**Background**

Jobbing and repair shops with centre lathes need a hand-operated, three-jaw self-centring chuck of the 250 mm (10 inch) class. They change work many times a day, from thin bar to flanges, and fit their own soft jaws for second operations.

**Goals**

- Grip round or hexagon work from 10 to 105 mm with the key alone, in at most 35 key turns end to end. Reach 225 mm after a change with ordinary hand tools.
- Give 36 kN of total grip at standstill, from at most 160 N m on the key. Hold it once the key is out.
- Run a ground test bar true within 0.05 mm.
- Pass 60 mm bar.
- Wherever the spindle stops, offer a place for the key within 75 degrees of the top.

**Constraints**

- Spindle nose: ASME B5.9 type L0. Taper 7 in 24, 82.55 mm at the large end, 60.3 mm long; collar thread 4 1/2 inch, 6 to the inch; key 9.525 mm wide.
- Chuck key: the 14 mm square key that shops already own.
- Customers' soft jaws to ASME B5.8 must fit: screws 53.98 mm apart, cross key 19.03 mm, groove for a 12.7 mm tongue.
- Speed up to 1,800 rpm, balanced to G6.3.
- Mass at most 35 kg. At most 140 mm from the front face to the rearmost point. Nothing may swing beyond 350 mm diameter at the widest working opening.
- Chips and coolant all day; oiling by hand gun, cleaning by the user.
- 1,500 a year, at a works cost of at most €600.
- Our works turns, mills, grinds, broaches, cuts gears, welds, and cuts and forms sheet. Regular suppliers provide castings in iron, steel and aluminium, forgings, sintered parts, mouldings, heat treatment, plating and standard parts.

# The design

**Reaching from 10 to 225 mm**

If one set of gripping faces did the whole range, each jaw would travel (225 − 10)/2 = 107.5 mm. Between a 60 mm bore and a 250 mm rim there are only 95 mm of slot. So the noses take small work and steps take large work. The customers' soft jaws already call for a bolted joint, and I use it for the hard jaws too: a master jaw slides in the body, and a stepped top jaw bolts on and can be turned end for end. A separate set of outside jaws would also work, but it adds three hardened pieces to a €600 chuck.

The noses need 47.5 mm of travel. I consider wedge bars that slide across under the jaws. At a 20 degree wedge, a bar moves 47.5/tan 20° = 130 mm. It must stay under a 33 mm jaw throughout, so it is 163 mm long and sweeps 293 mm, more than the drum's diameter. A flat spiral has no such limit. The scroll is a ring with a spiral in front and bevel teeth behind, turned by pinions in the rim. Three pinions, between the jaws, put a socket within 60 degrees of the top; two would leave 90.

**What the key's pull has to overcome**

Each jaw must give 12 kN. The worst case is work held at the jaw tips, 58 mm in front of the face, with the jaws wide open. The spiral pushes 28 mm behind the face, so the jaw tips with 12 kN × 86 mm = 1,030 N m. About 60 mm of guide is still engaged, and its two end reactions act some 40 mm apart, at 26 kN each. At a friction of 0.12 they add 6 kN of drag, and the spiral must push 18 kN a jaw.

At a mean spiral radius of 75 mm and a pitch of 10 mm, that takes 3 × 18.2 kN × 0.075 m × (0.021 + 0.12) = 580 N m on the scroll. A 4:1 gear pair gives 4 × 160 = 640 N m at the brief's limit, which leaves almost nothing for hub, gears and slot walls. I choose 6:1, ten teeth on sixty, which gives 936 N m from 156 N m on the key. A pitch of 8 mm would need 47.5/(8/6) = 36 key turns, so 10 mm stays, at 28.5 turns. The lead angle is then about 1.7 degrees at the innermost turn, far below the friction angle of 7 degrees, and the grip holds without the key.

The pinion is the tight spot. It is 36 mm across with its axis 56 mm behind the face, so it ends 74 mm deep, and the part that closes the back begins at 76 mm. A larger pinion means a longer body and more overhang. I keep module 3 and rate the key at 156 N m. I estimate flank pressures up to 2,400 MPa there, about the static limit of case-hardened steel; that is still to be tested. It is a ceiling, but full grip at the jaw tips needs it, so the teeth's life there must be worked out; if it is too short, the pinion must grow into the 13 mm of length to spare.

**Ribs, grooves and an unbroken face**

Ribs in the slots run in grooves in the jaws' flanks. The jaw bears 5 mm wide on each side, so the peak pressure is 6 × 1,030,000/(10 × 60²) = 172 MPa. That puts about 860 N on each millimetre of rib, 3.5 mm from its root, and over a 10.5 mm thick rib gives 163 MPa in bending. Grey iron of 250 MPa strength has too little in hand for a careless pull. The body is ductile iron EN-GJS-600-3, with a proof stress of 360 MPa in walls over 30 mm. The jaw's own 7 mm flange sees 370 MPa at its root, so the jaws are case-hardened 16MnCr5.

A bolted front plate would let the scroll in from the front, but its screws would carry those 26 kN reactions. I load the scroll from behind instead. The body stays one piece at the face, with a 72 mm bore and a 100 mm hub for the scroll.

**Closing the back on the spindle nose**

Something must close the gear cavity. A plain cover plus an adaptor for the nose adds a second flange, say 20 mm thick and 228 mm across: 5.3 kg and a length of 147 mm. Both limits go. So the cover is the mount. Its boss carries taper and collar thread, the nose reaches 15.3 mm past the flange's face into the body, and a ring in front stops the scroll with 0.15 mm of end play. Whether grey iron is enough here isn't shown: the 4.5 mm under the screw heads and the 7.7 mm of boss over the keyway must be worked out for preload and cutting loads, or ductile iron taken. Six M10 × 25 screws hold it.

For true running, the scroll has 0.03 mm of play on its hub and the mount's spigot 0.01 mm in its recess. A spiral grinder would help further. If it costs €500,000 and serves five years, that is €67 a chuck, over a tenth of the works cost. The spiral is finish-milled before hardening instead, and its bore is ground true to it afterwards.

The spiral is heavy on one side, and no fixed weight can cancel it, because the scroll turns. A relief in the scroll's own back takes out about 49 g at 42 mm, or about 2,050 g mm, on the heavy side. The mount's keyway sits opposite the body's oil way for the same reason.

**Making 1,500 a year**

Body and mount are sand cast and machined. The jaw slots are open at both ends for a T-slot cutter, and the jaws' groove edges have 1 mm chamfers that clear what the grinding wheel leaves in the slots' corners. The scroll starts as a forged ring. Pinions are turned from bar, with a neck behind the teeth where the cutter runs out. Master jaws are milled from bar; their teeth are offset by a third of a pitch from jaw to jaw, so there are three kinds, marked with one to three dots. The top jaws are forgings, all alike, 4,500 of one piece. Scroll, pinions and jaws are case-hardened, then ground on their fits. Cap screws and the ball oiler are bought.

Assembly starts with the oiler pressed into the body. The master jaws slide in from the rim, each into the slot with its dots. The greased scroll goes onto the hub from behind, the pinions in through the rim, and a retaining screw beside each pinion enters its groove. The mount covers those screws' heads. The top jaws follow, their noses are ground in the chuck, and the badge comes last.

**Where it stands against the brief**

The noses close to 5.8 mm and open to 120, and the reversed steps hold 89 to 274 mm, against 10 to 105 and 225: met. Key turns (28.5, or 34.3 over the whole working travel, of 35), key position (60 degrees of 75) and bar passage (66 mm for 60) are met. Nose (82.55 mm taper at 7 in 24, 4 1/2-6 thread, 9.6 mm keyway), key (14.1 mm socket) and soft-jaw joint (screws 53.98 mm apart, 19.05 mm groove, 12.7 mm tongue) are met by their sizes. Mass is 30 kg of 35, length 127 mm of 140 and swing 316 mm of 350 at the widest opening: all met. Holding without the key is met on the angles; vibration is to be tested.

Grip is to be tested, and it is missed when the chuck runs dry. At a friction of 0.2 the spiral alone needs 1,110 N m of the 936 available. I estimate that 36 kN needs 0.125 or less at the tips and widest opening, and 0.15 along the whole nose. Until the buyer agrees to a rating that holds only with grease, this stays open, and the greasing interval under coolant must be found. At 1,800 rpm each 1.5 kg jaw also pulls outward, with up to 1.5 × 0.109 × 188² = 5.8 kN at the widest opening, so heavy cuts belong at lower speeds, and a chart of grip against speed must be worked out for the turner.

Run-out will probably be missed. Hub and spigot use 0.04 of the 0.05 mm, and distortion in hardening adds to it; from these alone I expect about 0.1 mm. This is the price of doing without the spiral grinder. The noses are therefore ground in their own chuck, with the jaws under load, and the top jaws are numbered to their slots. That adds a grinding operation, and before release test bars of several diameters, gripped again after the top jaws have been off, must show whether the spiral's distortion and the cross keys' 0.03 mm of play still leave 0.05 mm. Until they do, the need counts as missed.

Speed and balance are to be tested. G6.3 allows 1,000 g mm and I estimate at most 470, but only with the keyway opposite the oiler. On six evenly spaced screws the mount would also bolt on in two wrong positions, which I estimate at 3,000. One of the six body screws therefore sits 5 degrees, or 9 mm, off the even spacing. Its hole gives way by only 0.5 mm, so that only the right position fits. The shift costs about 70 of the 470 g mm.

There are no seals. The mount keeps chips off the gears from behind, but the slots are open, so the jaws wind right out for cleaning by the user, and back in the order one, two, three, and the ball oiler takes a hand gun: both met. Nothing stops the jaws on the way, as is usual in scroll chucks, and the turner must heed the first dot appearing at the rim. A jaw wound too far can be thrown, so the brass badge carries a warning, stamped 0.2 mm deep, never to start the spindle with a jaw out beyond that dot. Chip and coolant life is to be tested. Works cost is not costed, nor are the machine hours for 1,500 a year counted; both must be before release, the cost against €600. The milled spiral, the cast body and the identical reversible top jaws serve it.

design.py (build123d, millimetres) builds the pieces and their assembly, and ends with product, the parts list, where each made piece names the folder of its shop programs. Its other words: bodies: what moves as one, the first standing still; joins: how the copies of a body hold; joints: a tree, each at 0 in the pose drawn; stops: copies that meet at the end of a range; couples: gears, screws, belts and cables; order: each copy with the way it comes from, and how far; show: about six seconds of the product at work; stands: false if it is held, hung or bolted down; mounted: what a wall, door or bench holds; comes_out: pulls right out; part_of: the larger machine; yearly: how many are made in a year; spec: the ratings, loads, sizes and flows of such a product.

FILE: design.py
"""Three-jaw self-centring scroll chuck with two-piece reversible jaws and a long-taper mount."""
from math import acos, atan2, cos, hypot, pi, radians, sin, tan

from build123d import *


# Body: the face is z = 0, and depths count backward from it
BODY_D, BODY_L, BORE_D, BODY_CHAMFER, EDGE = 250, 82, 72, 1.5, 1
CAVITY_D, FLOOR, HUB_D, HUB_END, RECESS_D, RECESS = 186, 25.5, 100, 66, 188, 7  # gear cavity, hub and the mount's recess
HUB_FOOT_D, HUB_FOOT_H = 102, 4  # the scroll's journal ends here
JAW_ANGLES, PINION_ANGLES = (0, 120, 240), (180, 300, 60)
SLOT_W, SLOT_DEPTH, RIB_GAP, RIB_TOP, RIB_BOTTOM = 33, 31, 21, 7.5, 18
PINION_DEPTH, PINION_D, MOUTH_D = 56, 36, 42
PILOT_D, PILOT_FLOOR = 12, 41  # pilot seat in the hub
BADGE_D, BADGE_T, BADGE_R, BADGE_PLAY = 31, 1, 88, 0.4
WARNING, WARNING_SIZE, WARNING_PITCH, WARNING_DEPTH = ("NEVER START", "WITH A JAW", "OUT BEYOND", "ITS FIRST DOT"), 3, 4.2, 0.2  # stamped into the badge
OILER_D, OILER_L, OILER_GRIP, OILER_BALL = 8, 9, 0.04, 5  # DIN 3410 F ball oiler
OILER_DEPTH, OILER_ANGLE, OILER_POINT = 16, 90, 118
OIL_WAY_D, OIL_OUTLET_D, OIL_AT = 7, 5, 55  # the oil comes out beside the hub, and spinning carries it out over the spiral
BOLT_D, BOLT_L, BOLT_PCD = 10, 25, 206  # body screws
BOLT_ANGLES = (25, 90, 150, 210, 270, 330)  # the first is 5 degrees off the even spacing, so that the mount fits in one position only
BOLT_TAP_DRILL, BOLT_TAPPED, BOLT_DRILLED = 8.5, 24, 29
PLAY, FIT, DRILL_POINT = 0.05, 0.03, 140  # running fits, the closer ones of hub and guides, and the end of blind holes
MARK_D, MARK_DEPTH, MARK_PITCH, MARK_AT = 4, 0.3, 7, 115  # one, two or three dots pair each master jaw with its slot

# Mount for an ASME B5.9 type L0 spindle nose: taper 7 in 24, thread 4 1/2-6, key 3/8 inch
TAPER_D, TAPER, THREAD_D, THREAD_PITCH, KEYWAY_W = 82.55, 7 / 24, 114.3, 25.4 / 6, 9.6
KEYWAY_R, MOUNT_BORE, BOSS_L = 46.5, 66, 30  # the key passes at its full height, and the 60.3 nose ends short of the hub
KEYWAY_ANGLE = OILER_ANGLE + 180  # keyway and oil way balance each other
FLANGE_D, FLANGE_T, SPIGOT_L, SPIGOT_PLAY = 228, 15, 6, 0.01
SPIGOT_RELIEF_W, SPIGOT_RELIEF = 1.5, 0.5  # grinding relief at the spigot's foot
RELIEF_D, RELIEF_W, THREAD_CHAMFER = 108.3, 9, 3
BOLT_CLEAR, BOLT_SINK_D, BOLT_SINK = 11, 17, 10.5
RING_ID, RING_OD, RING_GAP, HUB_GAP, END_PLAY = 102, 120, 18, 0.3, 0.15  # thrust ring behind the scroll

# Scroll: its origin is the apex of the bevel gears
SCROLL_D, SCROLL_T, TROUGH_D, TROUGH_Z = 184, 22, 132, 14.5
PITCH, SPIRAL_W, SPIRAL_H, SPIRAL_R, SPIRAL_START, SPIRAL_ARCS = 10, 4.8, 5, 55, -120, 21
BALANCE_R, BALANCE_W, BALANCE_START, BALANCE_SPAN = 59, 12, -96, 140  # a relief in the back balances the spiral
MODULE, PINION_TEETH, SCROLL_TEETH = 3, 10, 60  # straight bevel pair
PRESSURE = radians(30.7)  # ten teeth need no undercut at this angle, and a 60 degree cutter forms the scroll's flanks
PINION_ADDENDUM, SCROLL_ADDENDUM, PINION_TOOTH, BACKLASH = 2.9, 2.5, 5, 0.3
CROWN = 0.04  # the pinion's flank falls back at root and tip, so that no corner takes the load
GAP_SPAN = (0.72, 1.03)  # a tooth gap runs between these parts of the cone distance

# Pinion: lengths count from the chuck's axis
PINION_END, SQUARE, SQUARE_DEPTH = 122.5, 14.1, 16  # socket for a 14 mm square key
SOCKET_MOUTH = 20
SOCKET_DRILL, SOCKET_DRILLED = 14.5, 19  # pilot hole of the socket
PILOT_END, SHANK_D, SHANK_START, TEETH_START, NECK_D, JOURNAL_START = 42.5, 16, 50.3, 68, 22, 95
GROOVE_AT, GROOVE_W, GROOVE_D = 103, 6.7, 26.5

# Retaining screw: it passes beside the pinion and lies in its groove; a pocket in the mount keeps it from backing out
STUD_D, STUD_THREAD, STUD_TIP_D, STUD_L, STUD_RELIEF = 8, 11.5, 6.5, 34, 2
STUD_HEAD_D, STUD_HEAD_H, STUD_SLOT_W, STUD_SLOT_DEPTH = 13, 5, 2, 2.2
STUD_POCKET_D, STUD_POCKET = 15, 5.5
STUD_AT, STUD_TAP_DRILL, STUD_TAPPED, STUD_DRILLED = (GROOVE_AT, 17), 6.8, 13.5, 36

# Jaws: x runs outward from the middle of the joint, which stands at JAW_AT
# They grip 6 to 120 mm by the noses, and from 89 to over the body's size on the steps when reversed
JAW_AT, SEAT = 76, 5
JAW_OUT = 33  # end of the working travel: two whole teeth of each jaw still bear, and its first dot shows at the rim
SCREW_SPACING, KEY_W, KEY_H, TONGUE_W, TONGUE_H, JOINT_DEPTH = 53.98, 19.02, 2.8, 12.7, 2.8, 4  # ASME B5.8 tongue and groove, with metric screws
JOINT_PLAY, JOINT_RELIEF_W, JOINT_RELIEF = 0.03, 3, 1.2  # grinding reliefs beside tongue and key
SCREW_D, SCREW_CLEAR, SCREW_SINK_D, SCREW_L = 12, 13.5, 21, (40, 30)  # inner and outer screw
SCREW_REACH, SCREW_TAP_DRILL, SCREW_TAPPED, SCREW_DRILLED, SCREW_SPOT_D = 15, 10.2, 18, 23, 16  # below the seat
CAP_SCREWS = {10: (16, 8), 12: (18, 10)}  # ISO 4762 head and key
MASTER_NOSE, MASTER_TAIL, MASTER_ROOT, NECK_W, NECK_FILLET = -48, 47, 25, 19, 1
GUIDE_CHAMFER = 1  # the groove's edges clear what the wheel leaves in the corners between rib and slot wall
TOOTH_T, TOOTH_H, JAW_TEETH, TOOTH_HOLLOW_R, TOOTH_ROUND_R = 5, 5, 9, 95, 50  # finish-milled like the spiral
TOP_L, TOP_H, NOSE_W, NOSE_BEVEL, TAIL_W, TAIL_BEVEL = 98, 53, 10, 30, 14, 40  # ends and risers are ground from the key, and the noses once more in their own chuck
STEP_H, RISERS, RISER_R, LAND_FROM, LAND_H = 12, (-28.5, 8.5), 90, 22.5, 0.8
FOOT_AT, FOOT_W, FOOT_DEPTH, UNDERCUT_H, UNDERCUT = 3.5, 6, 1.5, 4, 1.5  # relief at the foot of a riser
SERRATION_W, SERRATION_DEPTH, SERRATION_PITCH, SERRATION_START = 2.5, 1, 7, 12
NOSE_SERRATIONS, TAIL_SERRATIONS, RISER_SERRATION = 6, 2, 6

# Worked out from the sizes above
JAW_W = SLOT_W - FIT
RIB_MIDDLE, JAW_MARK = (RIB_TOP + RIB_BOTTOM) / 2, BODY_D / 2 - JAW_AT - JAW_OUT
SCREW_X = (-SCREW_SPACING / 2, SCREW_SPACING / 2)
SCROLL_FRONT = PINION_DEPTH - FLOOR - PLAY
SCROLL_BACK = SCROLL_FRONT - SCROLL_T
PINION_R, SCROLL_R = MODULE * PINION_TEETH / 2, MODULE * SCROLL_TEETH / 2
CONE, PINION_CONE, SCROLL_CONE = hypot(PINION_R, SCROLL_R), atan2(PINION_R, SCROLL_R), atan2(SCROLL_R, PINION_R)
PINION_TIP_SLOPE = tan(PINION_CONE + atan2(PINION_ADDENDUM, CONE))
SCROLL_TIP_SLOPE = tan(PINION_CONE - atan2(SCROLL_ADDENDUM, CONE))
MOUNT_END = -FLANGE_T - BOSS_L
MOUNT_FRONT = BODY_L - HUB_END - HUB_GAP
RING_FRONT = BODY_L - FLOOR - SCROLL_T - END_PLAY
TAPER_END = MOUNT_END + (TAPER_D - MOUNT_BORE) / TAPER
JAW_SHUT = JAW_AT - TOP_L / 2 - NOSE_W / 2 * tan(radians(NOSE_BEVEL))  # inward travel until the bevels meet
ABOVE, BELOW = (Align.CENTER, Align.CENTER, Align.MIN), (Align.CENTER, Align.CENTER, Align.MAX)


def on_circle(radius, angle):
    return Vector(radius * cos(radians(angle)), radius * sin(radians(angle)))


def mirrored(half):
    """A whole outline from its half on the +y side."""
    return half + [(x, -y) for x, y in reversed(half)]


def turned(profile):
    """A solid of revolution about Z from (radius, z) corners."""
    with BuildPart() as solid:
        with BuildSketch(Plane.XZ):
            Polygon(*profile, align=None)
        revolve(axis=Axis.Z)
    return solid.part


def drilled(d, depth, point=DRILL_POINT):
    """A blind hole down from z = 0 that ends in the drill's point."""
    return turned([(0, 0), (0, -depth - d / 2 / tan(radians(point / 2))), (d / 2, -depth), (d / 2, 0)])


def radial(angle, depth):
    """A place on the chuck's axis whose Z points out through the rim."""
    return Rot(0, 0, angle) * Pos(0, 0, -depth) * Rot(0, 90, 0)


def spiral_arc(k):
    """Centre, radius and start angle of an arc of the spiral, which grows anticlockwise in six tangent arcs a turn."""
    start = SPIRAL_START + 60 * k
    return on_circle(PITCH / 6, start + 120), SPIRAL_R + k * PITCH / 6, start


def jaw_teeth(angle):
    """Middle of each tooth of the master jaw at this angle; it lies off centre by the spiral's lead."""
    groove = SPIRAL_R + PITCH * (angle - SPIRAL_START - 30) / 360 + PITCH / 2 - JAW_AT
    first = MASTER_NOSE + TOOTH_T / 2 + (groove - MASTER_NOSE - TOOTH_T / 2) % PITCH
    return [(first + k * PITCH, PITCH / 2 / pi) for k in range(JAW_TEETH)]


def marks(angle, start):
    """Places along the slot of the dots of the jaw at this angle, from the outermost inward."""
    return [start - k * MARK_PITCH for k in range(JAW_ANGLES.index(angle) + 1)]


def pinion_flank():
    """The involute flank of a tooth gap from root to tip, as (height over the pitch line, half width)."""
    pitch = PINION_R / cos(PINION_CONE)
    base, points = pitch * cos(PRESSURE), []
    for roll in (acos(base / (pitch + PINION_ADDENDUM * 1.1)) * k / 7 for k in range(1, 8)):
        r, crown = base / cos(roll), CROWN * (base * (tan(roll) - tan(PRESSURE)) * sin(PRESSURE) / SCROLL_ADDENDUM) ** 2
        half = (pi * MODULE - PINION_TOOTH) / 2 / pitch + tan(roll) - roll - tan(PRESSURE) + PRESSURE + crown / r
        points.append((r * cos(half) - pitch, r * sin(half)))
    return points


def scroll_flank():
    """The same for the scroll, which is nearly a crown wheel and has straight flanks."""
    return [(h, (PINION_TOOTH + BACKLASH) / 2 + h * tan(PRESSURE)) for h in (-PINION_ADDENDUM, SCROLL_ADDENDUM * 1.2)]


def gap_section(flank, cone, size=1):
    """Section of a tooth gap with a full round root, square to the pitch cone."""
    along = Vector(sin(cone), 0, cos(cone))
    points = [(h * size, w * size) for h, w in flank]
    with BuildSketch() as section:
        with BuildLine():
            side = Spline(*points) if len(points) > 2 else Line(*points)
            other = mirror(side, Plane.XZ).edge()
            TangentArc(side @ 0, other @ 0, tangent=-(side % 0))
            Polyline(side @ 1, (2 * MODULE * size, 0), other @ 1)
        make_face()
    return Plane(along * CONE * size, x_dir=(along.Z, 0, -along.X), z_dir=along) * section.face()


def tooth_gap(flank, cone):
    with BuildPart() as gap:
        loft([gap_section(flank, cone, size) for size in GAP_SPAN], ruled=True)
    return gap.part


def master_outline(side=JAW_W / 2):
    bevel = (side - NOSE_W / 2) * tan(radians(NOSE_BEVEL))
    return mirrored([(MASTER_NOSE, NOSE_W / 2), (MASTER_NOSE + bevel, side), (MASTER_TAIL, side)])


def top_outline(end=TOP_L / 2):
    side, nose, tail, more = JAW_W / 2, tan(radians(NOSE_BEVEL)), tan(radians(TAIL_BEVEL)), end - TOP_L / 2
    return mirrored([(-end, NOSE_W / 2 - more / nose), (nose * (side - NOSE_W / 2) - TOP_L / 2, side),
                     (TOP_L / 2 - tail * (side - TAIL_W / 2), side), (end, TAIL_W / 2 - more / tail)])


def make_body():
    rim, bore, hub, cavity, c = BODY_D / 2, BORE_D / 2, (HUB_D - FIT) / 2, CAVITY_D / 2, BODY_CHAMFER
    drum = turned([(bore + EDGE, 0), (rim - c, 0), (rim, -c), (rim, c - BODY_L), (rim - c, -BODY_L), (RECESS_D / 2 + EDGE, -BODY_L),
                   (RECESS_D / 2, EDGE - BODY_L), (RECESS_D / 2, RECESS - BODY_L), (cavity, RECESS - BODY_L), (cavity, -FLOOR), (HUB_FOOT_D / 2, -FLOOR),
                   (HUB_FOOT_D / 2, -FLOOR - HUB_FOOT_H), (hub, -FLOOR - HUB_FOOT_H), (hub, 2 * EDGE - HUB_END), (hub - EDGE, -HUB_END),
                   (bore + EDGE, -HUB_END), (bore, EDGE - HUB_END), (bore, -EDGE)])
    slot = mirrored([(0, SLOT_W / 2 + EDGE), (EDGE, SLOT_W / 2), (RIB_TOP, SLOT_W / 2), (RIB_TOP, RIB_GAP / 2),
                     (RIB_BOTTOM, RIB_GAP / 2), (RIB_BOTTOM, SLOT_W / 2), (SLOT_DEPTH, SLOT_W / 2)])
    seat = turned([(0, hub + EDGE), (PINION_D / 2, hub + EDGE), (PINION_D / 2, rim - (MOUTH_D - PINION_D) / 2), (MOUTH_D / 2 + 1, rim + 1),
                   (0, rim + 1)])
    pilot = Pos(0, 0, cavity) * drilled(PILOT_D, cavity - PILOT_FLOOR)
    stud_hole, bolt_hole = drilled(STUD_TAP_DRILL, STUD_DRILLED), drilled(BOLT_TAP_DRILL, BOLT_DRILLED)
    oiler_seat, oil_way = Pos(0, 0, 1) * drilled(OILER_D, OILER_L + 3, OILER_POINT), drilled(OIL_WAY_D, rim - OIL_AT, OILER_POINT)
    oil_outlet, mark = drilled(OIL_OUTLET_D, FLOOR - OILER_DEPTH), drilled(MARK_D, MARK_DEPTH)
    with BuildPart() as body:
        add(drum)
        with BuildSketch(*[Plane(radial(a, 0)) for a in JAW_ANGLES]):
            Polygon(*slot, align=None)
        extrude(amount=rim, mode=Mode.SUBTRACT)
        with Locations(*[Rot(0, 0, a) * Pos(x, 0, -SLOT_DEPTH) for a in JAW_ANGLES for x in marks(a, MARK_AT)]):
            add(mark, mode=Mode.SUBTRACT)
        with Locations(*[radial(a, PINION_DEPTH) for a in PINION_ANGLES]):
            add([seat, pilot], mode=Mode.SUBTRACT)
        with Locations(*[Rot(0, 0, a) * Pos(*STUD_AT, -BODY_L) * Rot(180, 0, 0) for a in PINION_ANGLES]):
            add(stud_hole, mode=Mode.SUBTRACT)
            Cylinder(STUD_D / 2, STUD_TAPPED, align=BELOW, mode=Mode.SUBTRACT)
        with Locations(*[Rot(0, 0, a) * Pos(BOLT_PCD / 2, 0, -BODY_L) * Rot(180, 0, 0) for a in BOLT_ANGLES]):
            add(bolt_hole, mode=Mode.SUBTRACT)
            Cylinder(BOLT_D / 2, BOLT_TAPPED, align=BELOW, mode=Mode.SUBTRACT)
        with Locations(radial(OILER_ANGLE, OILER_DEPTH) * Pos(0, 0, rim)):
            add([oiler_seat, oil_way], mode=Mode.SUBTRACT)
        with Locations(Rot(0, 0, OILER_ANGLE) * Pos(OIL_AT, 0, -FLOOR) * Rot(180, 0, 0)):
            add(oil_outlet, mode=Mode.SUBTRACT)
        with Locations(on_circle(BADGE_R, PINION_ANGLES[0])):
            Hole((BADGE_D + BADGE_PLAY) / 2, BADGE_T)
    return body.part


def make_mount():
    """z = 0 bears on the body's back."""
    thread, flange, spigot, c = THREAD_D / 2, FLANGE_D / 2, (RECESS_D - SPIGOT_PLAY) / 2, THREAD_CHAMFER
    blank = turned([(TAPER_D / 2, MOUNT_END), (thread - c, MOUNT_END), (thread, MOUNT_END + c), (thread, -FLANGE_T - RELIEF_W),
                    (RELIEF_D / 2, -FLANGE_T - RELIEF_W + c), (RELIEF_D / 2, -FLANGE_T), (flange - EDGE, -FLANGE_T), (flange, EDGE - FLANGE_T),
                    (flange, 0), (spigot - SPIGOT_RELIEF, 0), (spigot - SPIGOT_RELIEF, SPIGOT_RELIEF_W), (spigot, SPIGOT_RELIEF_W),
                    (spigot, SPIGOT_L - EDGE), (spigot - EDGE, SPIGOT_L), (RING_OD / 2, SPIGOT_L), (RING_OD / 2, RING_FRONT), (RING_ID / 2, RING_FRONT),
                    (RING_ID / 2, MOUNT_FRONT), (MOUNT_BORE / 2, MOUNT_FRONT), (MOUNT_BORE / 2, TAPER_END)])
    with BuildPart() as mount:
        add(blank)
        with BuildSketch(Plane.XY.offset(MOUNT_FRONT)):
            with Locations(*[Rot(0, 0, a) for a in PINION_ANGLES]):
                Rectangle(RING_OD, RING_GAP, align=(Align.MIN, Align.CENTER))
        extrude(amount=RING_FRONT, mode=Mode.SUBTRACT)
        with BuildSketch(Plane.XY.offset(MOUNT_END)):
            Rectangle(KEYWAY_R, KEYWAY_W, rotation=KEYWAY_ANGLE, align=(Align.MIN, Align.CENTER))
        extrude(amount=MOUNT_FRONT - MOUNT_END, mode=Mode.SUBTRACT)
        with Locations(*[Rot(0, 0, a) * Pos(BOLT_PCD / 2, 0, -FLANGE_T) * Rot(180, 0, 0) for a in BOLT_ANGLES]):
            CounterBoreHole(BOLT_CLEAR / 2, BOLT_SINK_D / 2, BOLT_SINK, FLANGE_T)
        with Locations(*[Rot(0, 0, a) * Pos(*STUD_AT) for a in PINION_ANGLES]):
            Hole(STUD_POCKET_D / 2, STUD_POCKET)
    return mount.part


def make_scroll():
    bore, rim, trough, ring, c = HUB_D / 2, SCROLL_D / 2, TROUGH_D / 2, RING_OD / 2, EDGE / 2
    floor = SCROLL_FRONT - SPIRAL_H
    blank = turned([(bore + EDGE, floor), (bore, floor - EDGE), (bore, SCROLL_BACK + c), (bore + c, SCROLL_BACK), (ring, SCROLL_BACK),
                    (ring, TROUGH_Z), (trough, TROUGH_Z), (trough, trough * SCROLL_TIP_SLOPE), (rim, rim * SCROLL_TIP_SLOPE), (rim, floor)])
    gap, relief = tooth_gap(scroll_flank(), SCROLL_CONE), CenterArc((0, 0), BALANCE_R, BALANCE_START, BALANCE_SPAN)
    with BuildPart() as scroll:
        add(blank)
        with BuildSketch(Plane.XY.offset(floor)):  # for want of a spiral grinder the flanks are finish-milled
            with BuildLine():
                for k in range(SPIRAL_ARCS):
                    CenterArc(*spiral_arc(k), 60)
                offset(amount=SPIRAL_W / 2)
            make_face()
        extrude(amount=SPIRAL_H)
        with BuildSketch(Plane.XY.offset(SCROLL_BACK)):
            SlotArc(relief, BALANCE_W)
        extrude(amount=TROUGH_Z - SCROLL_BACK, mode=Mode.SUBTRACT)
        with PolarLocations(0, SCROLL_TEETH):
            add(gap, mode=Mode.SUBTRACT)
    return scroll.part


def make_pinion():
    pilot, shank, journal, neck, c = (PILOT_D - PLAY) / 2, SHANK_D / 2, (PINION_D - PLAY) / 2, NECK_D / 2, EDGE / 2
    near, far = GROOVE_AT - GROOVE_W / 2, GROOVE_AT + GROOVE_W / 2
    blank = turned([(0, PILOT_END), (pilot - c, PILOT_END), (pilot, PILOT_END + c), (pilot, SHANK_START), (shank, SHANK_START),
                    (shank, TEETH_START), (TEETH_START * PINION_TIP_SLOPE, TEETH_START),
                    (journal - EDGE / 4, (journal - EDGE / 4) / PINION_TIP_SLOPE),
                    (journal - EDGE / 4, SCROLL_R), (neck, SCROLL_R), (neck, JOURNAL_START), (journal, JOURNAL_START),
                    (journal, near), (GROOVE_D / 2, near), (GROOVE_D / 2, far), (journal, far),
                    (journal, PINION_END - EDGE), (journal - EDGE, PINION_END), (0, PINION_END)])
    gap, chip_room = tooth_gap(pinion_flank(), PINION_CONE), drilled(SOCKET_DRILL, SOCKET_DRILLED)
    with BuildPart() as pinion:
        add(blank)
        with PolarLocations(0, PINION_TEETH):
            add(gap, mode=Mode.SUBTRACT)
        with Locations((0, 0, PINION_END)):
            add(chip_room, mode=Mode.SUBTRACT)
            CounterSinkHole(SOCKET_DRILL / 2, SOCKET_MOUTH / 2, SQUARE_DEPTH, DRILL_POINT)
            Box(SQUARE, SQUARE, SQUARE_DEPTH, align=BELOW, mode=Mode.SUBTRACT)
    return pinion.part


def make_retaining_screw():
    head, thread, tip, c = STUD_HEAD_D / 2, STUD_D / 2, STUD_TIP_D / 2, EDGE / 2
    blank = turned([(0, -STUD_L), (tip - c, -STUD_L), (tip, c - STUD_L), (tip, -STUD_THREAD), (thread, thread - tip - STUD_THREAD),
                    (thread, -STUD_RELIEF), (tip, -STUD_RELIEF), (tip, 0), (head, 0), (head, STUD_HEAD_H), (0, STUD_HEAD_H)])
    with BuildPart() as screw:
        add(blank)
        with Locations((0, 0, STUD_HEAD_H)):
            Box(STUD_HEAD_D, STUD_SLOT_W, STUD_SLOT_DEPTH, align=BELOW, mode=Mode.SUBTRACT)
    return screw.part

def make_master_jaw(angle):
    """z = 0 lies in the body's face. The teeth move out a third of a pitch from jaw to jaw."""
    side, neck, tongue, c = JAW_W / 2, NECK_W / 2, TONGUE_W / 2, GUIDE_CHAMFER
    upper, lower = RIB_TOP - FIT / 2, RIB_BOTTOM + FIT / 2
    section = mirrored([(-SEAT - TONGUE_H, tongue), (JOINT_RELIEF - SEAT, tongue), (JOINT_RELIEF - SEAT, tongue + JOINT_RELIEF_W),
                        (-SEAT, tongue + JOINT_RELIEF_W), (-SEAT, side - EDGE), (EDGE - SEAT, side), (upper - c, side),
                        (upper, side - c), (upper, neck), (lower, neck), (lower, side - c), (lower + c, side), (MASTER_ROOT, side)])
    with BuildSketch() as tooth:
        with Locations((TOOTH_T / 2 - TOOTH_ROUND_R, 0)):
            Circle(TOOTH_ROUND_R)
        with Locations((-TOOTH_T / 2 - TOOTH_HOLLOW_R, 0)):
            Circle(TOOTH_HOLLOW_R, mode=Mode.SUBTRACT)
    hole, mark = drilled(SCREW_TAP_DRILL, SCREW_DRILLED), drilled(MARK_D, MARK_DEPTH)
    with BuildPart() as jaw:
        with BuildSketch(Plane(radial(0, 0))) as profile:
            Polygon(*section, align=None)
            fillet([v for v in profile.vertices() if abs(abs(v.Y) - neck) < FIT], NECK_FILLET)
        extrude(amount=TOP_L / 2, both=True)
        for x, y in jaw_teeth(angle):
            extrude(Pos(x, y, -MASTER_ROOT) * tooth.face(), TOOTH_H, dir=(0, 0, -1))
        with BuildSketch():
            Polygon(*master_outline(), align=None)
        extrude(amount=SLOT_DEPTH, both=True, mode=Mode.INTERSECT)
        with Locations((0, 0, SEAT - JOINT_DEPTH)):
            Box(KEY_W + JOINT_PLAY, SLOT_W, JOINT_DEPTH + TONGUE_H, align=ABOVE, mode=Mode.SUBTRACT)
        with Locations(*[(x, 0, SEAT) for x in SCREW_X]):
            add(hole, mode=Mode.SUBTRACT)
            Hole(SCREW_D / 2, SCREW_TAPPED)
            Cylinder(SCREW_SPOT_D / 2, TONGUE_H, align=ABOVE, mode=Mode.SUBTRACT)
        with Locations(*[Pos(x, s * neck, -RIB_MIDDLE) * Rot(-90 * s, 0, 0) for x in marks(angle, JAW_MARK) for s in (1, -1)]):
            add(mark, mode=Mode.SUBTRACT)
    return jaw.part


def make_top_jaw():
    """z = 0 is its seat on the master jaw."""
    r, low, near, far = RISER_R, -LAND_H, RISER_R - FOOT_AT + FOOT_W / 2, RISER_R - FOOT_AT - FOOT_W / 2
    step = turned([(0, 0), (r - LAND_FROM, 0), (r - LAND_FROM, low), (far, low), (far, low - FOOT_DEPTH), (near, low - FOOT_DEPTH),
                   (near, low), (r + UNDERCUT, low), (r + UNDERCUT, low + UNDERCUT_H), (r, low + UNDERCUT_H), (r, RISER_SERRATION),
                   (r + SERRATION_DEPTH, RISER_SERRATION), (r + SERRATION_DEPTH, RISER_SERRATION + SERRATION_W),
                   (r, RISER_SERRATION + SERRATION_W), (r, STEP_H), (0, STEP_H)])
    with BuildPart() as jaw:
        with BuildSketch():
            Polygon(*top_outline()[::-1], align=None)
        extrude(amount=TOP_H)
        Box(KEY_W, JAW_W, KEY_H, align=BELOW)
        Box(TOP_L, TONGUE_W + JOINT_PLAY, 2 * JOINT_DEPTH, mode=Mode.SUBTRACT)
        with GridLocations(KEY_W + JOINT_RELIEF_W, 0, 2, 1):
            Box(JOINT_RELIEF_W, SLOT_W, JOINT_RELIEF, align=ABOVE, mode=Mode.SUBTRACT)
        with Locations(*[(x + r, 0, TOP_H - k * STEP_H) for k, x in enumerate(RISERS, 1)]):
            add(step, mode=Mode.SUBTRACT)
        for x, count in ((-TOP_L / 2, NOSE_SERRATIONS), (TOP_L / 2, TAIL_SERRATIONS)):
            with Locations(*[(x, 0, SERRATION_START + k * SERRATION_PITCH) for k in range(count)]):
                Box(2 * SERRATION_DEPTH, SLOT_W, SERRATION_W, mode=Mode.SUBTRACT)
        for x, length in zip(SCREW_X, SCREW_L):
            with Locations((x, 0, TOP_H)):
                CounterBoreHole(SCREW_CLEAR / 2, SCREW_SINK_D / 2, TOP_H - length + SCREW_REACH)
    return jaw.part


def make_badge():
    with BuildPart() as badge:
        Cylinder(BADGE_D / 2, BADGE_T, align=BELOW)
        with BuildSketch():
            for k, line in enumerate(WARNING):
                with Locations((0, ((len(WARNING) - 1) / 2 - k) * WARNING_PITCH)):
                    Text(line, WARNING_SIZE)
        extrude(amount=-WARNING_DEPTH, mode=Mode.SUBTRACT)
    return badge.part


def make_oiler():
    with BuildPart() as oiler:
        Cylinder((OILER_D + OILER_GRIP) / 2, OILER_L, align=BELOW)
        Hole((OILER_BALL - EDGE) / 2, EDGE)
        with Locations((0, 0, -OILER_BALL / 2)):
            Sphere(OILER_BALL / 2)
    return oiler.part


def make_cap_screw(d, length):
    head, key = CAP_SCREWS[d]
    with BuildPart() as screw:
        Cylinder(head / 2, d, align=ABOVE)
        Cylinder(d / 2, length, align=BELOW)
        chamfer(screw.edges().sort_by(Axis.Z)[-1], d / 10)
        chamfer(screw.edges().sort_by(Axis.Z)[0], d / 20)
        with BuildSketch(Plane.XY.offset(d)):
            RegularPolygon(key / 2, 6, major_radius=False)
        extrude(amount=-0.55 * d, mode=Mode.SUBTRACT)
    return screw.part


# The chuck's axis is level, its face looks toward -y, and jaw 1 points down
CHUCK = Pos(0, 0, BODY_D / 2) * Rot(90, 0, 0) * Rot(0, 0, -90)
BACK = CHUCK * Pos(0, 0, -BODY_L)
JAWS = [CHUCK * Rot(0, 0, a) * Pos(JAW_AT, 0, 0) for a in JAW_ANGLES]

if __name__ == "__main__":
    pinion, top_jaw, stud = make_pinion(), make_top_jaw(), make_retaining_screw()
    bolt, (long_screw, short_screw) = make_cap_screw(BOLT_D, BOLT_L), [make_cap_screw(SCREW_D, n) for n in SCREW_L]
    inner, outer = [Pos(x, 0, SEAT + n - SCREW_REACH) for x, n in zip(SCREW_X, SCREW_L)]
    assembly = Compound(children=[
        CHUCK * make_body(),  # Body-1
        BACK * make_mount(),  # Mount-1
        CHUCK * Pos(0, 0, -PINION_DEPTH) * make_scroll(),  # Scroll-1
        *[CHUCK * radial(a, PINION_DEPTH) * Rot(0, 0, 180 / PINION_TEETH) * pinion for a in PINION_ANGLES],  # Pinion
        *[BACK * Rot(0, 0, a) * Pos(*STUD_AT) * Rot(180, 0, 0) * stud for a in PINION_ANGLES],  # Retaining screw
        JAWS[0] * make_master_jaw(JAW_ANGLES[0]),  # Master jaw A-1
        JAWS[1] * make_master_jaw(JAW_ANGLES[1]),  # Master jaw B-1
        JAWS[2] * make_master_jaw(JAW_ANGLES[2]),  # Master jaw C-1
        *[jaw * Pos(0, 0, SEAT) * top_jaw for jaw in JAWS],  # Top jaw
        *[jaw * inner * long_screw for jaw in JAWS],  # Inner jaw screw
        *[jaw * outer * short_screw for jaw in JAWS],  # Outer jaw screw
        *[BACK * Rot(0, 0, a) * Pos(BOLT_PCD / 2, 0, BOLT_SINK - FLANGE_T) * Rot(180, 0, 0) * bolt for a in BOLT_ANGLES],  # Body screw
        CHUCK * Pos(on_circle(BADGE_R, PINION_ANGLES[0])) * Rot(0, 0, 90) * make_badge(),  # Badge-1
        CHUCK * radial(OILER_ANGLE, OILER_DEPTH) * Pos(0, 0, BODY_D / 2 - EDGE / 2) * make_oiler(),  # Oiler-1
    ])

RATIO = PINION_TEETH / SCROLL_TEETH
KEY_PER_MM = 360 / PITCH / RATIO
CENTRE = [0, PINION_DEPTH, BODY_D / 2]
MASTERS = ["Master jaw A-1", "Master jaw B-1", "Master jaw C-1"]
THREE = (1, 2, 3)


def outward(angle, sign=1):
    return list((CHUCK * radial(angle, 0)).z_axis.direction * sign)


product = {
    "name": "Three-jaw scroll chuck, 250 mm, with two-piece reversible jaws",
    "yearly": 1500,
    "pieces": {
        "Body": {"folder": "body", "material": "ductile iron", "finish": "bright steel"},  # grade EN-GJS-600-3
        "Mount": {"folder": "mount", "material": "cast iron", "finish": "bright steel"},
        "Scroll": {"folder": "scroll", "material": "case-hardening steel 16MnCr5", "finish": "steel"},
        "Pinion": {"folder": "pinion", "material": "case-hardening steel 16MnCr5", "finish": "steel"},
        "Retaining screw": {"folder": "retaining_screw", "material": "alloy steel 42CrMo4", "finish": "blackened steel",
                            "threads": [{"male": True, "d": STUD_D, "pitch": 1.25, "from": [0, 0, -STUD_RELIEF], "to": [0, 0, -STUD_THREAD]}]},
        **{f"Master jaw {n}": {"folder": f"master_jaw_{n.lower()}", "material": "case-hardening steel 16MnCr5", "finish": "steel"} for n in "ABC"},
        "Top jaw": {"folder": "top_jaw", "material": "case-hardening steel 16MnCr5", "finish": "steel"},
        "Badge": {"folder": "badge", "material": "brass C260", "finish": "brass"},
        "Inner jaw screw": {"bought": f"ISO4762 M{SCREW_D}x{SCREW_L[0]}", "finish": "blackened steel"},
        "Outer jaw screw": {"bought": f"ISO4762 M{SCREW_D}x{SCREW_L[1]}", "finish": "blackened steel"},
        "Body screw": {"bought": f"ISO4762 M{BOLT_D}x{BOLT_L}", "finish": "blackened steel"},
        "Oiler": {"bought": "press-in ball oiler DIN 3410 F, 8 x 9", "material": "brass", "finish": "brass", "grams": 2},
    },
    "bodies": {
        "body": ["Body-1"],
        "scroll": ["Scroll-1"],
        **{f"pinion {n}": [f"Pinion-{n}"] for n in THREE},
        **{f"jaw {n}": [master, f"Top jaw-{n}", f"Inner jaw screw-{n}", f"Outer jaw screw-{n}"] for n, master in zip(THREE, MASTERS)},
    },
    "joins": [["Badge-1", "Body-1", "glue"], ["Oiler-1", "Body-1", "press"]],
    "joints": [
        # The key is a loose tool that fits any pinion; outward it has no stop, so that the jaws can be wound out for cleaning
        {"name": "key", "type": "hinge", "on": "body", "moves": "pinion 1", "at": CENTRE, "axis": outward(PINION_ANGLES[0], -1),
         "range": [-JAW_OUT * KEY_PER_MM, JAW_SHUT * KEY_PER_MM]},
        {"name": "scroll", "type": "hinge", "on": "body", "moves": "scroll", "at": CENTRE, "axis": [0, -1, 0]},
        *[{"name": f"pinion {n}", "type": "hinge", "on": "body", "moves": f"pinion {n}", "at": CENTRE,
           "axis": outward(PINION_ANGLES[n - 1], -1)} for n in (2, 3)],
        *[{"name": f"jaw {n}", "type": "slide", "on": "body", "moves": f"jaw {n}", "at": list(jaw.position), "axis": outward(a),
           "range": [-JAW_SHUT, JAW_OUT], "comes_out": True} for n, a, jaw in zip(THREE, JAW_ANGLES, JAWS)],
    ],
    "couples": [
        {"follows": "scroll", "drive": "key", "ratio": RATIO, "between": ["Scroll-1", "Pinion-1"]},
        *[{"follows": f"pinion {n}", "drive": "scroll", "ratio": 1 / RATIO, "between": [f"Pinion-{n}", "Scroll-1"]} for n in (2, 3)],
        # The spiral's lead angle is under 1.7 degrees, so it locks itself and keeps the grip
        *[{"follows": f"jaw {n}", "drive": "scroll", "ratio": -PITCH / 360, "between": [master, "Scroll-1"]} for n, master in zip(THREE, MASTERS)],
    ],
    "stops": [{"joint": "key", "at": JAW_SHUT * KEY_PER_MM, "between": ["Top jaw-1", "Top jaw-2"]}],
    "order": [
        {"put": ["Body-1"]},
        {"put": ["Oiler-1"], "from": outward(OILER_ANGLE), "travel": 15},
        *[{"put": [master], "from": outward(a), "travel": 100} for a, master in zip(JAW_ANGLES, MASTERS)],
        # Spiral, teeth, journals and guides are coated with molybdenum disulphide grease
        {"put": ["Scroll-1"], "from": [0, 1, 0], "travel": 60},
        *[{"put": [f"Pinion-{n}"], "from": outward(a), "travel": 90} for n, a in zip(THREE, PINION_ANGLES)],
        {"put": [f"Retaining screw-{n}" for n in THREE], "from": [0, 1, 0], "travel": 40},
        # The screw off the even spacing lets the mount on only with its keyway opposite the oiler, where it is in balance
        {"put": ["Mount-1"], "from": [0, 1, 0], "travel": 45},
        {"put": [f"Body screw-{n + 1}" for n in range(len(BOLT_ANGLES))], "from": [0, 1, 0], "travel": 40},
        {"put": [f"Top jaw-{n}" for n in THREE], "from": [0, -1, 0], "travel": 20},
        {"put": [f"{side} jaw screw-{n}" for side in ("Inner", "Outer") for n in THREE], "from": [0, -1, 0], "travel": 75},
        # Before the badge goes in, the noses are ground with the jaws under load, and each top jaw is numbered to its slot
        {"put": ["Badge-1"], "from": [0, -1, 0], "travel": 10},
    ],
    "show": [{"move": {"key": JAW_SHUT * KEY_PER_MM}, "seconds": 2}, {"move": {"key": -JAW_OUT * KEY_PER_MM}, "seconds": 3},
             {"move": {"key": 0}, "seconds": 1.5}],
    "spec": {
        "size": [BODY_D, SEAT + TOP_H + BODY_L - MOUNT_END, BODY_D], "grams": 30000, "mates": [["Mount-1", "4 1/2-6"]],
        # 156 N m is the most that the key may be given, and 12 kN the rated grip of each jaw
        "work": [{"drive": "key", "by": "arm", "rated": 156000, "out": "jaw 1", "travel": JAW_SHUT + JAW_OUT, "newtons": 12000}],
        "loads": [{"joint": "key", "newton_metres": 156},
                  *[{"on": f"Top jaw-{n}", "newtons": 12000, "way": outward(a), "at": list((jaw * Pos(-TOP_L / 2, 0, SEAT + TOP_H)).position)}
                    for n, a, jaw in zip(THREE, JAW_ANGLES, JAWS)]],
    },
    "stands": False, "mounted": ["Mount-1"], "part_of": "lathe",
}
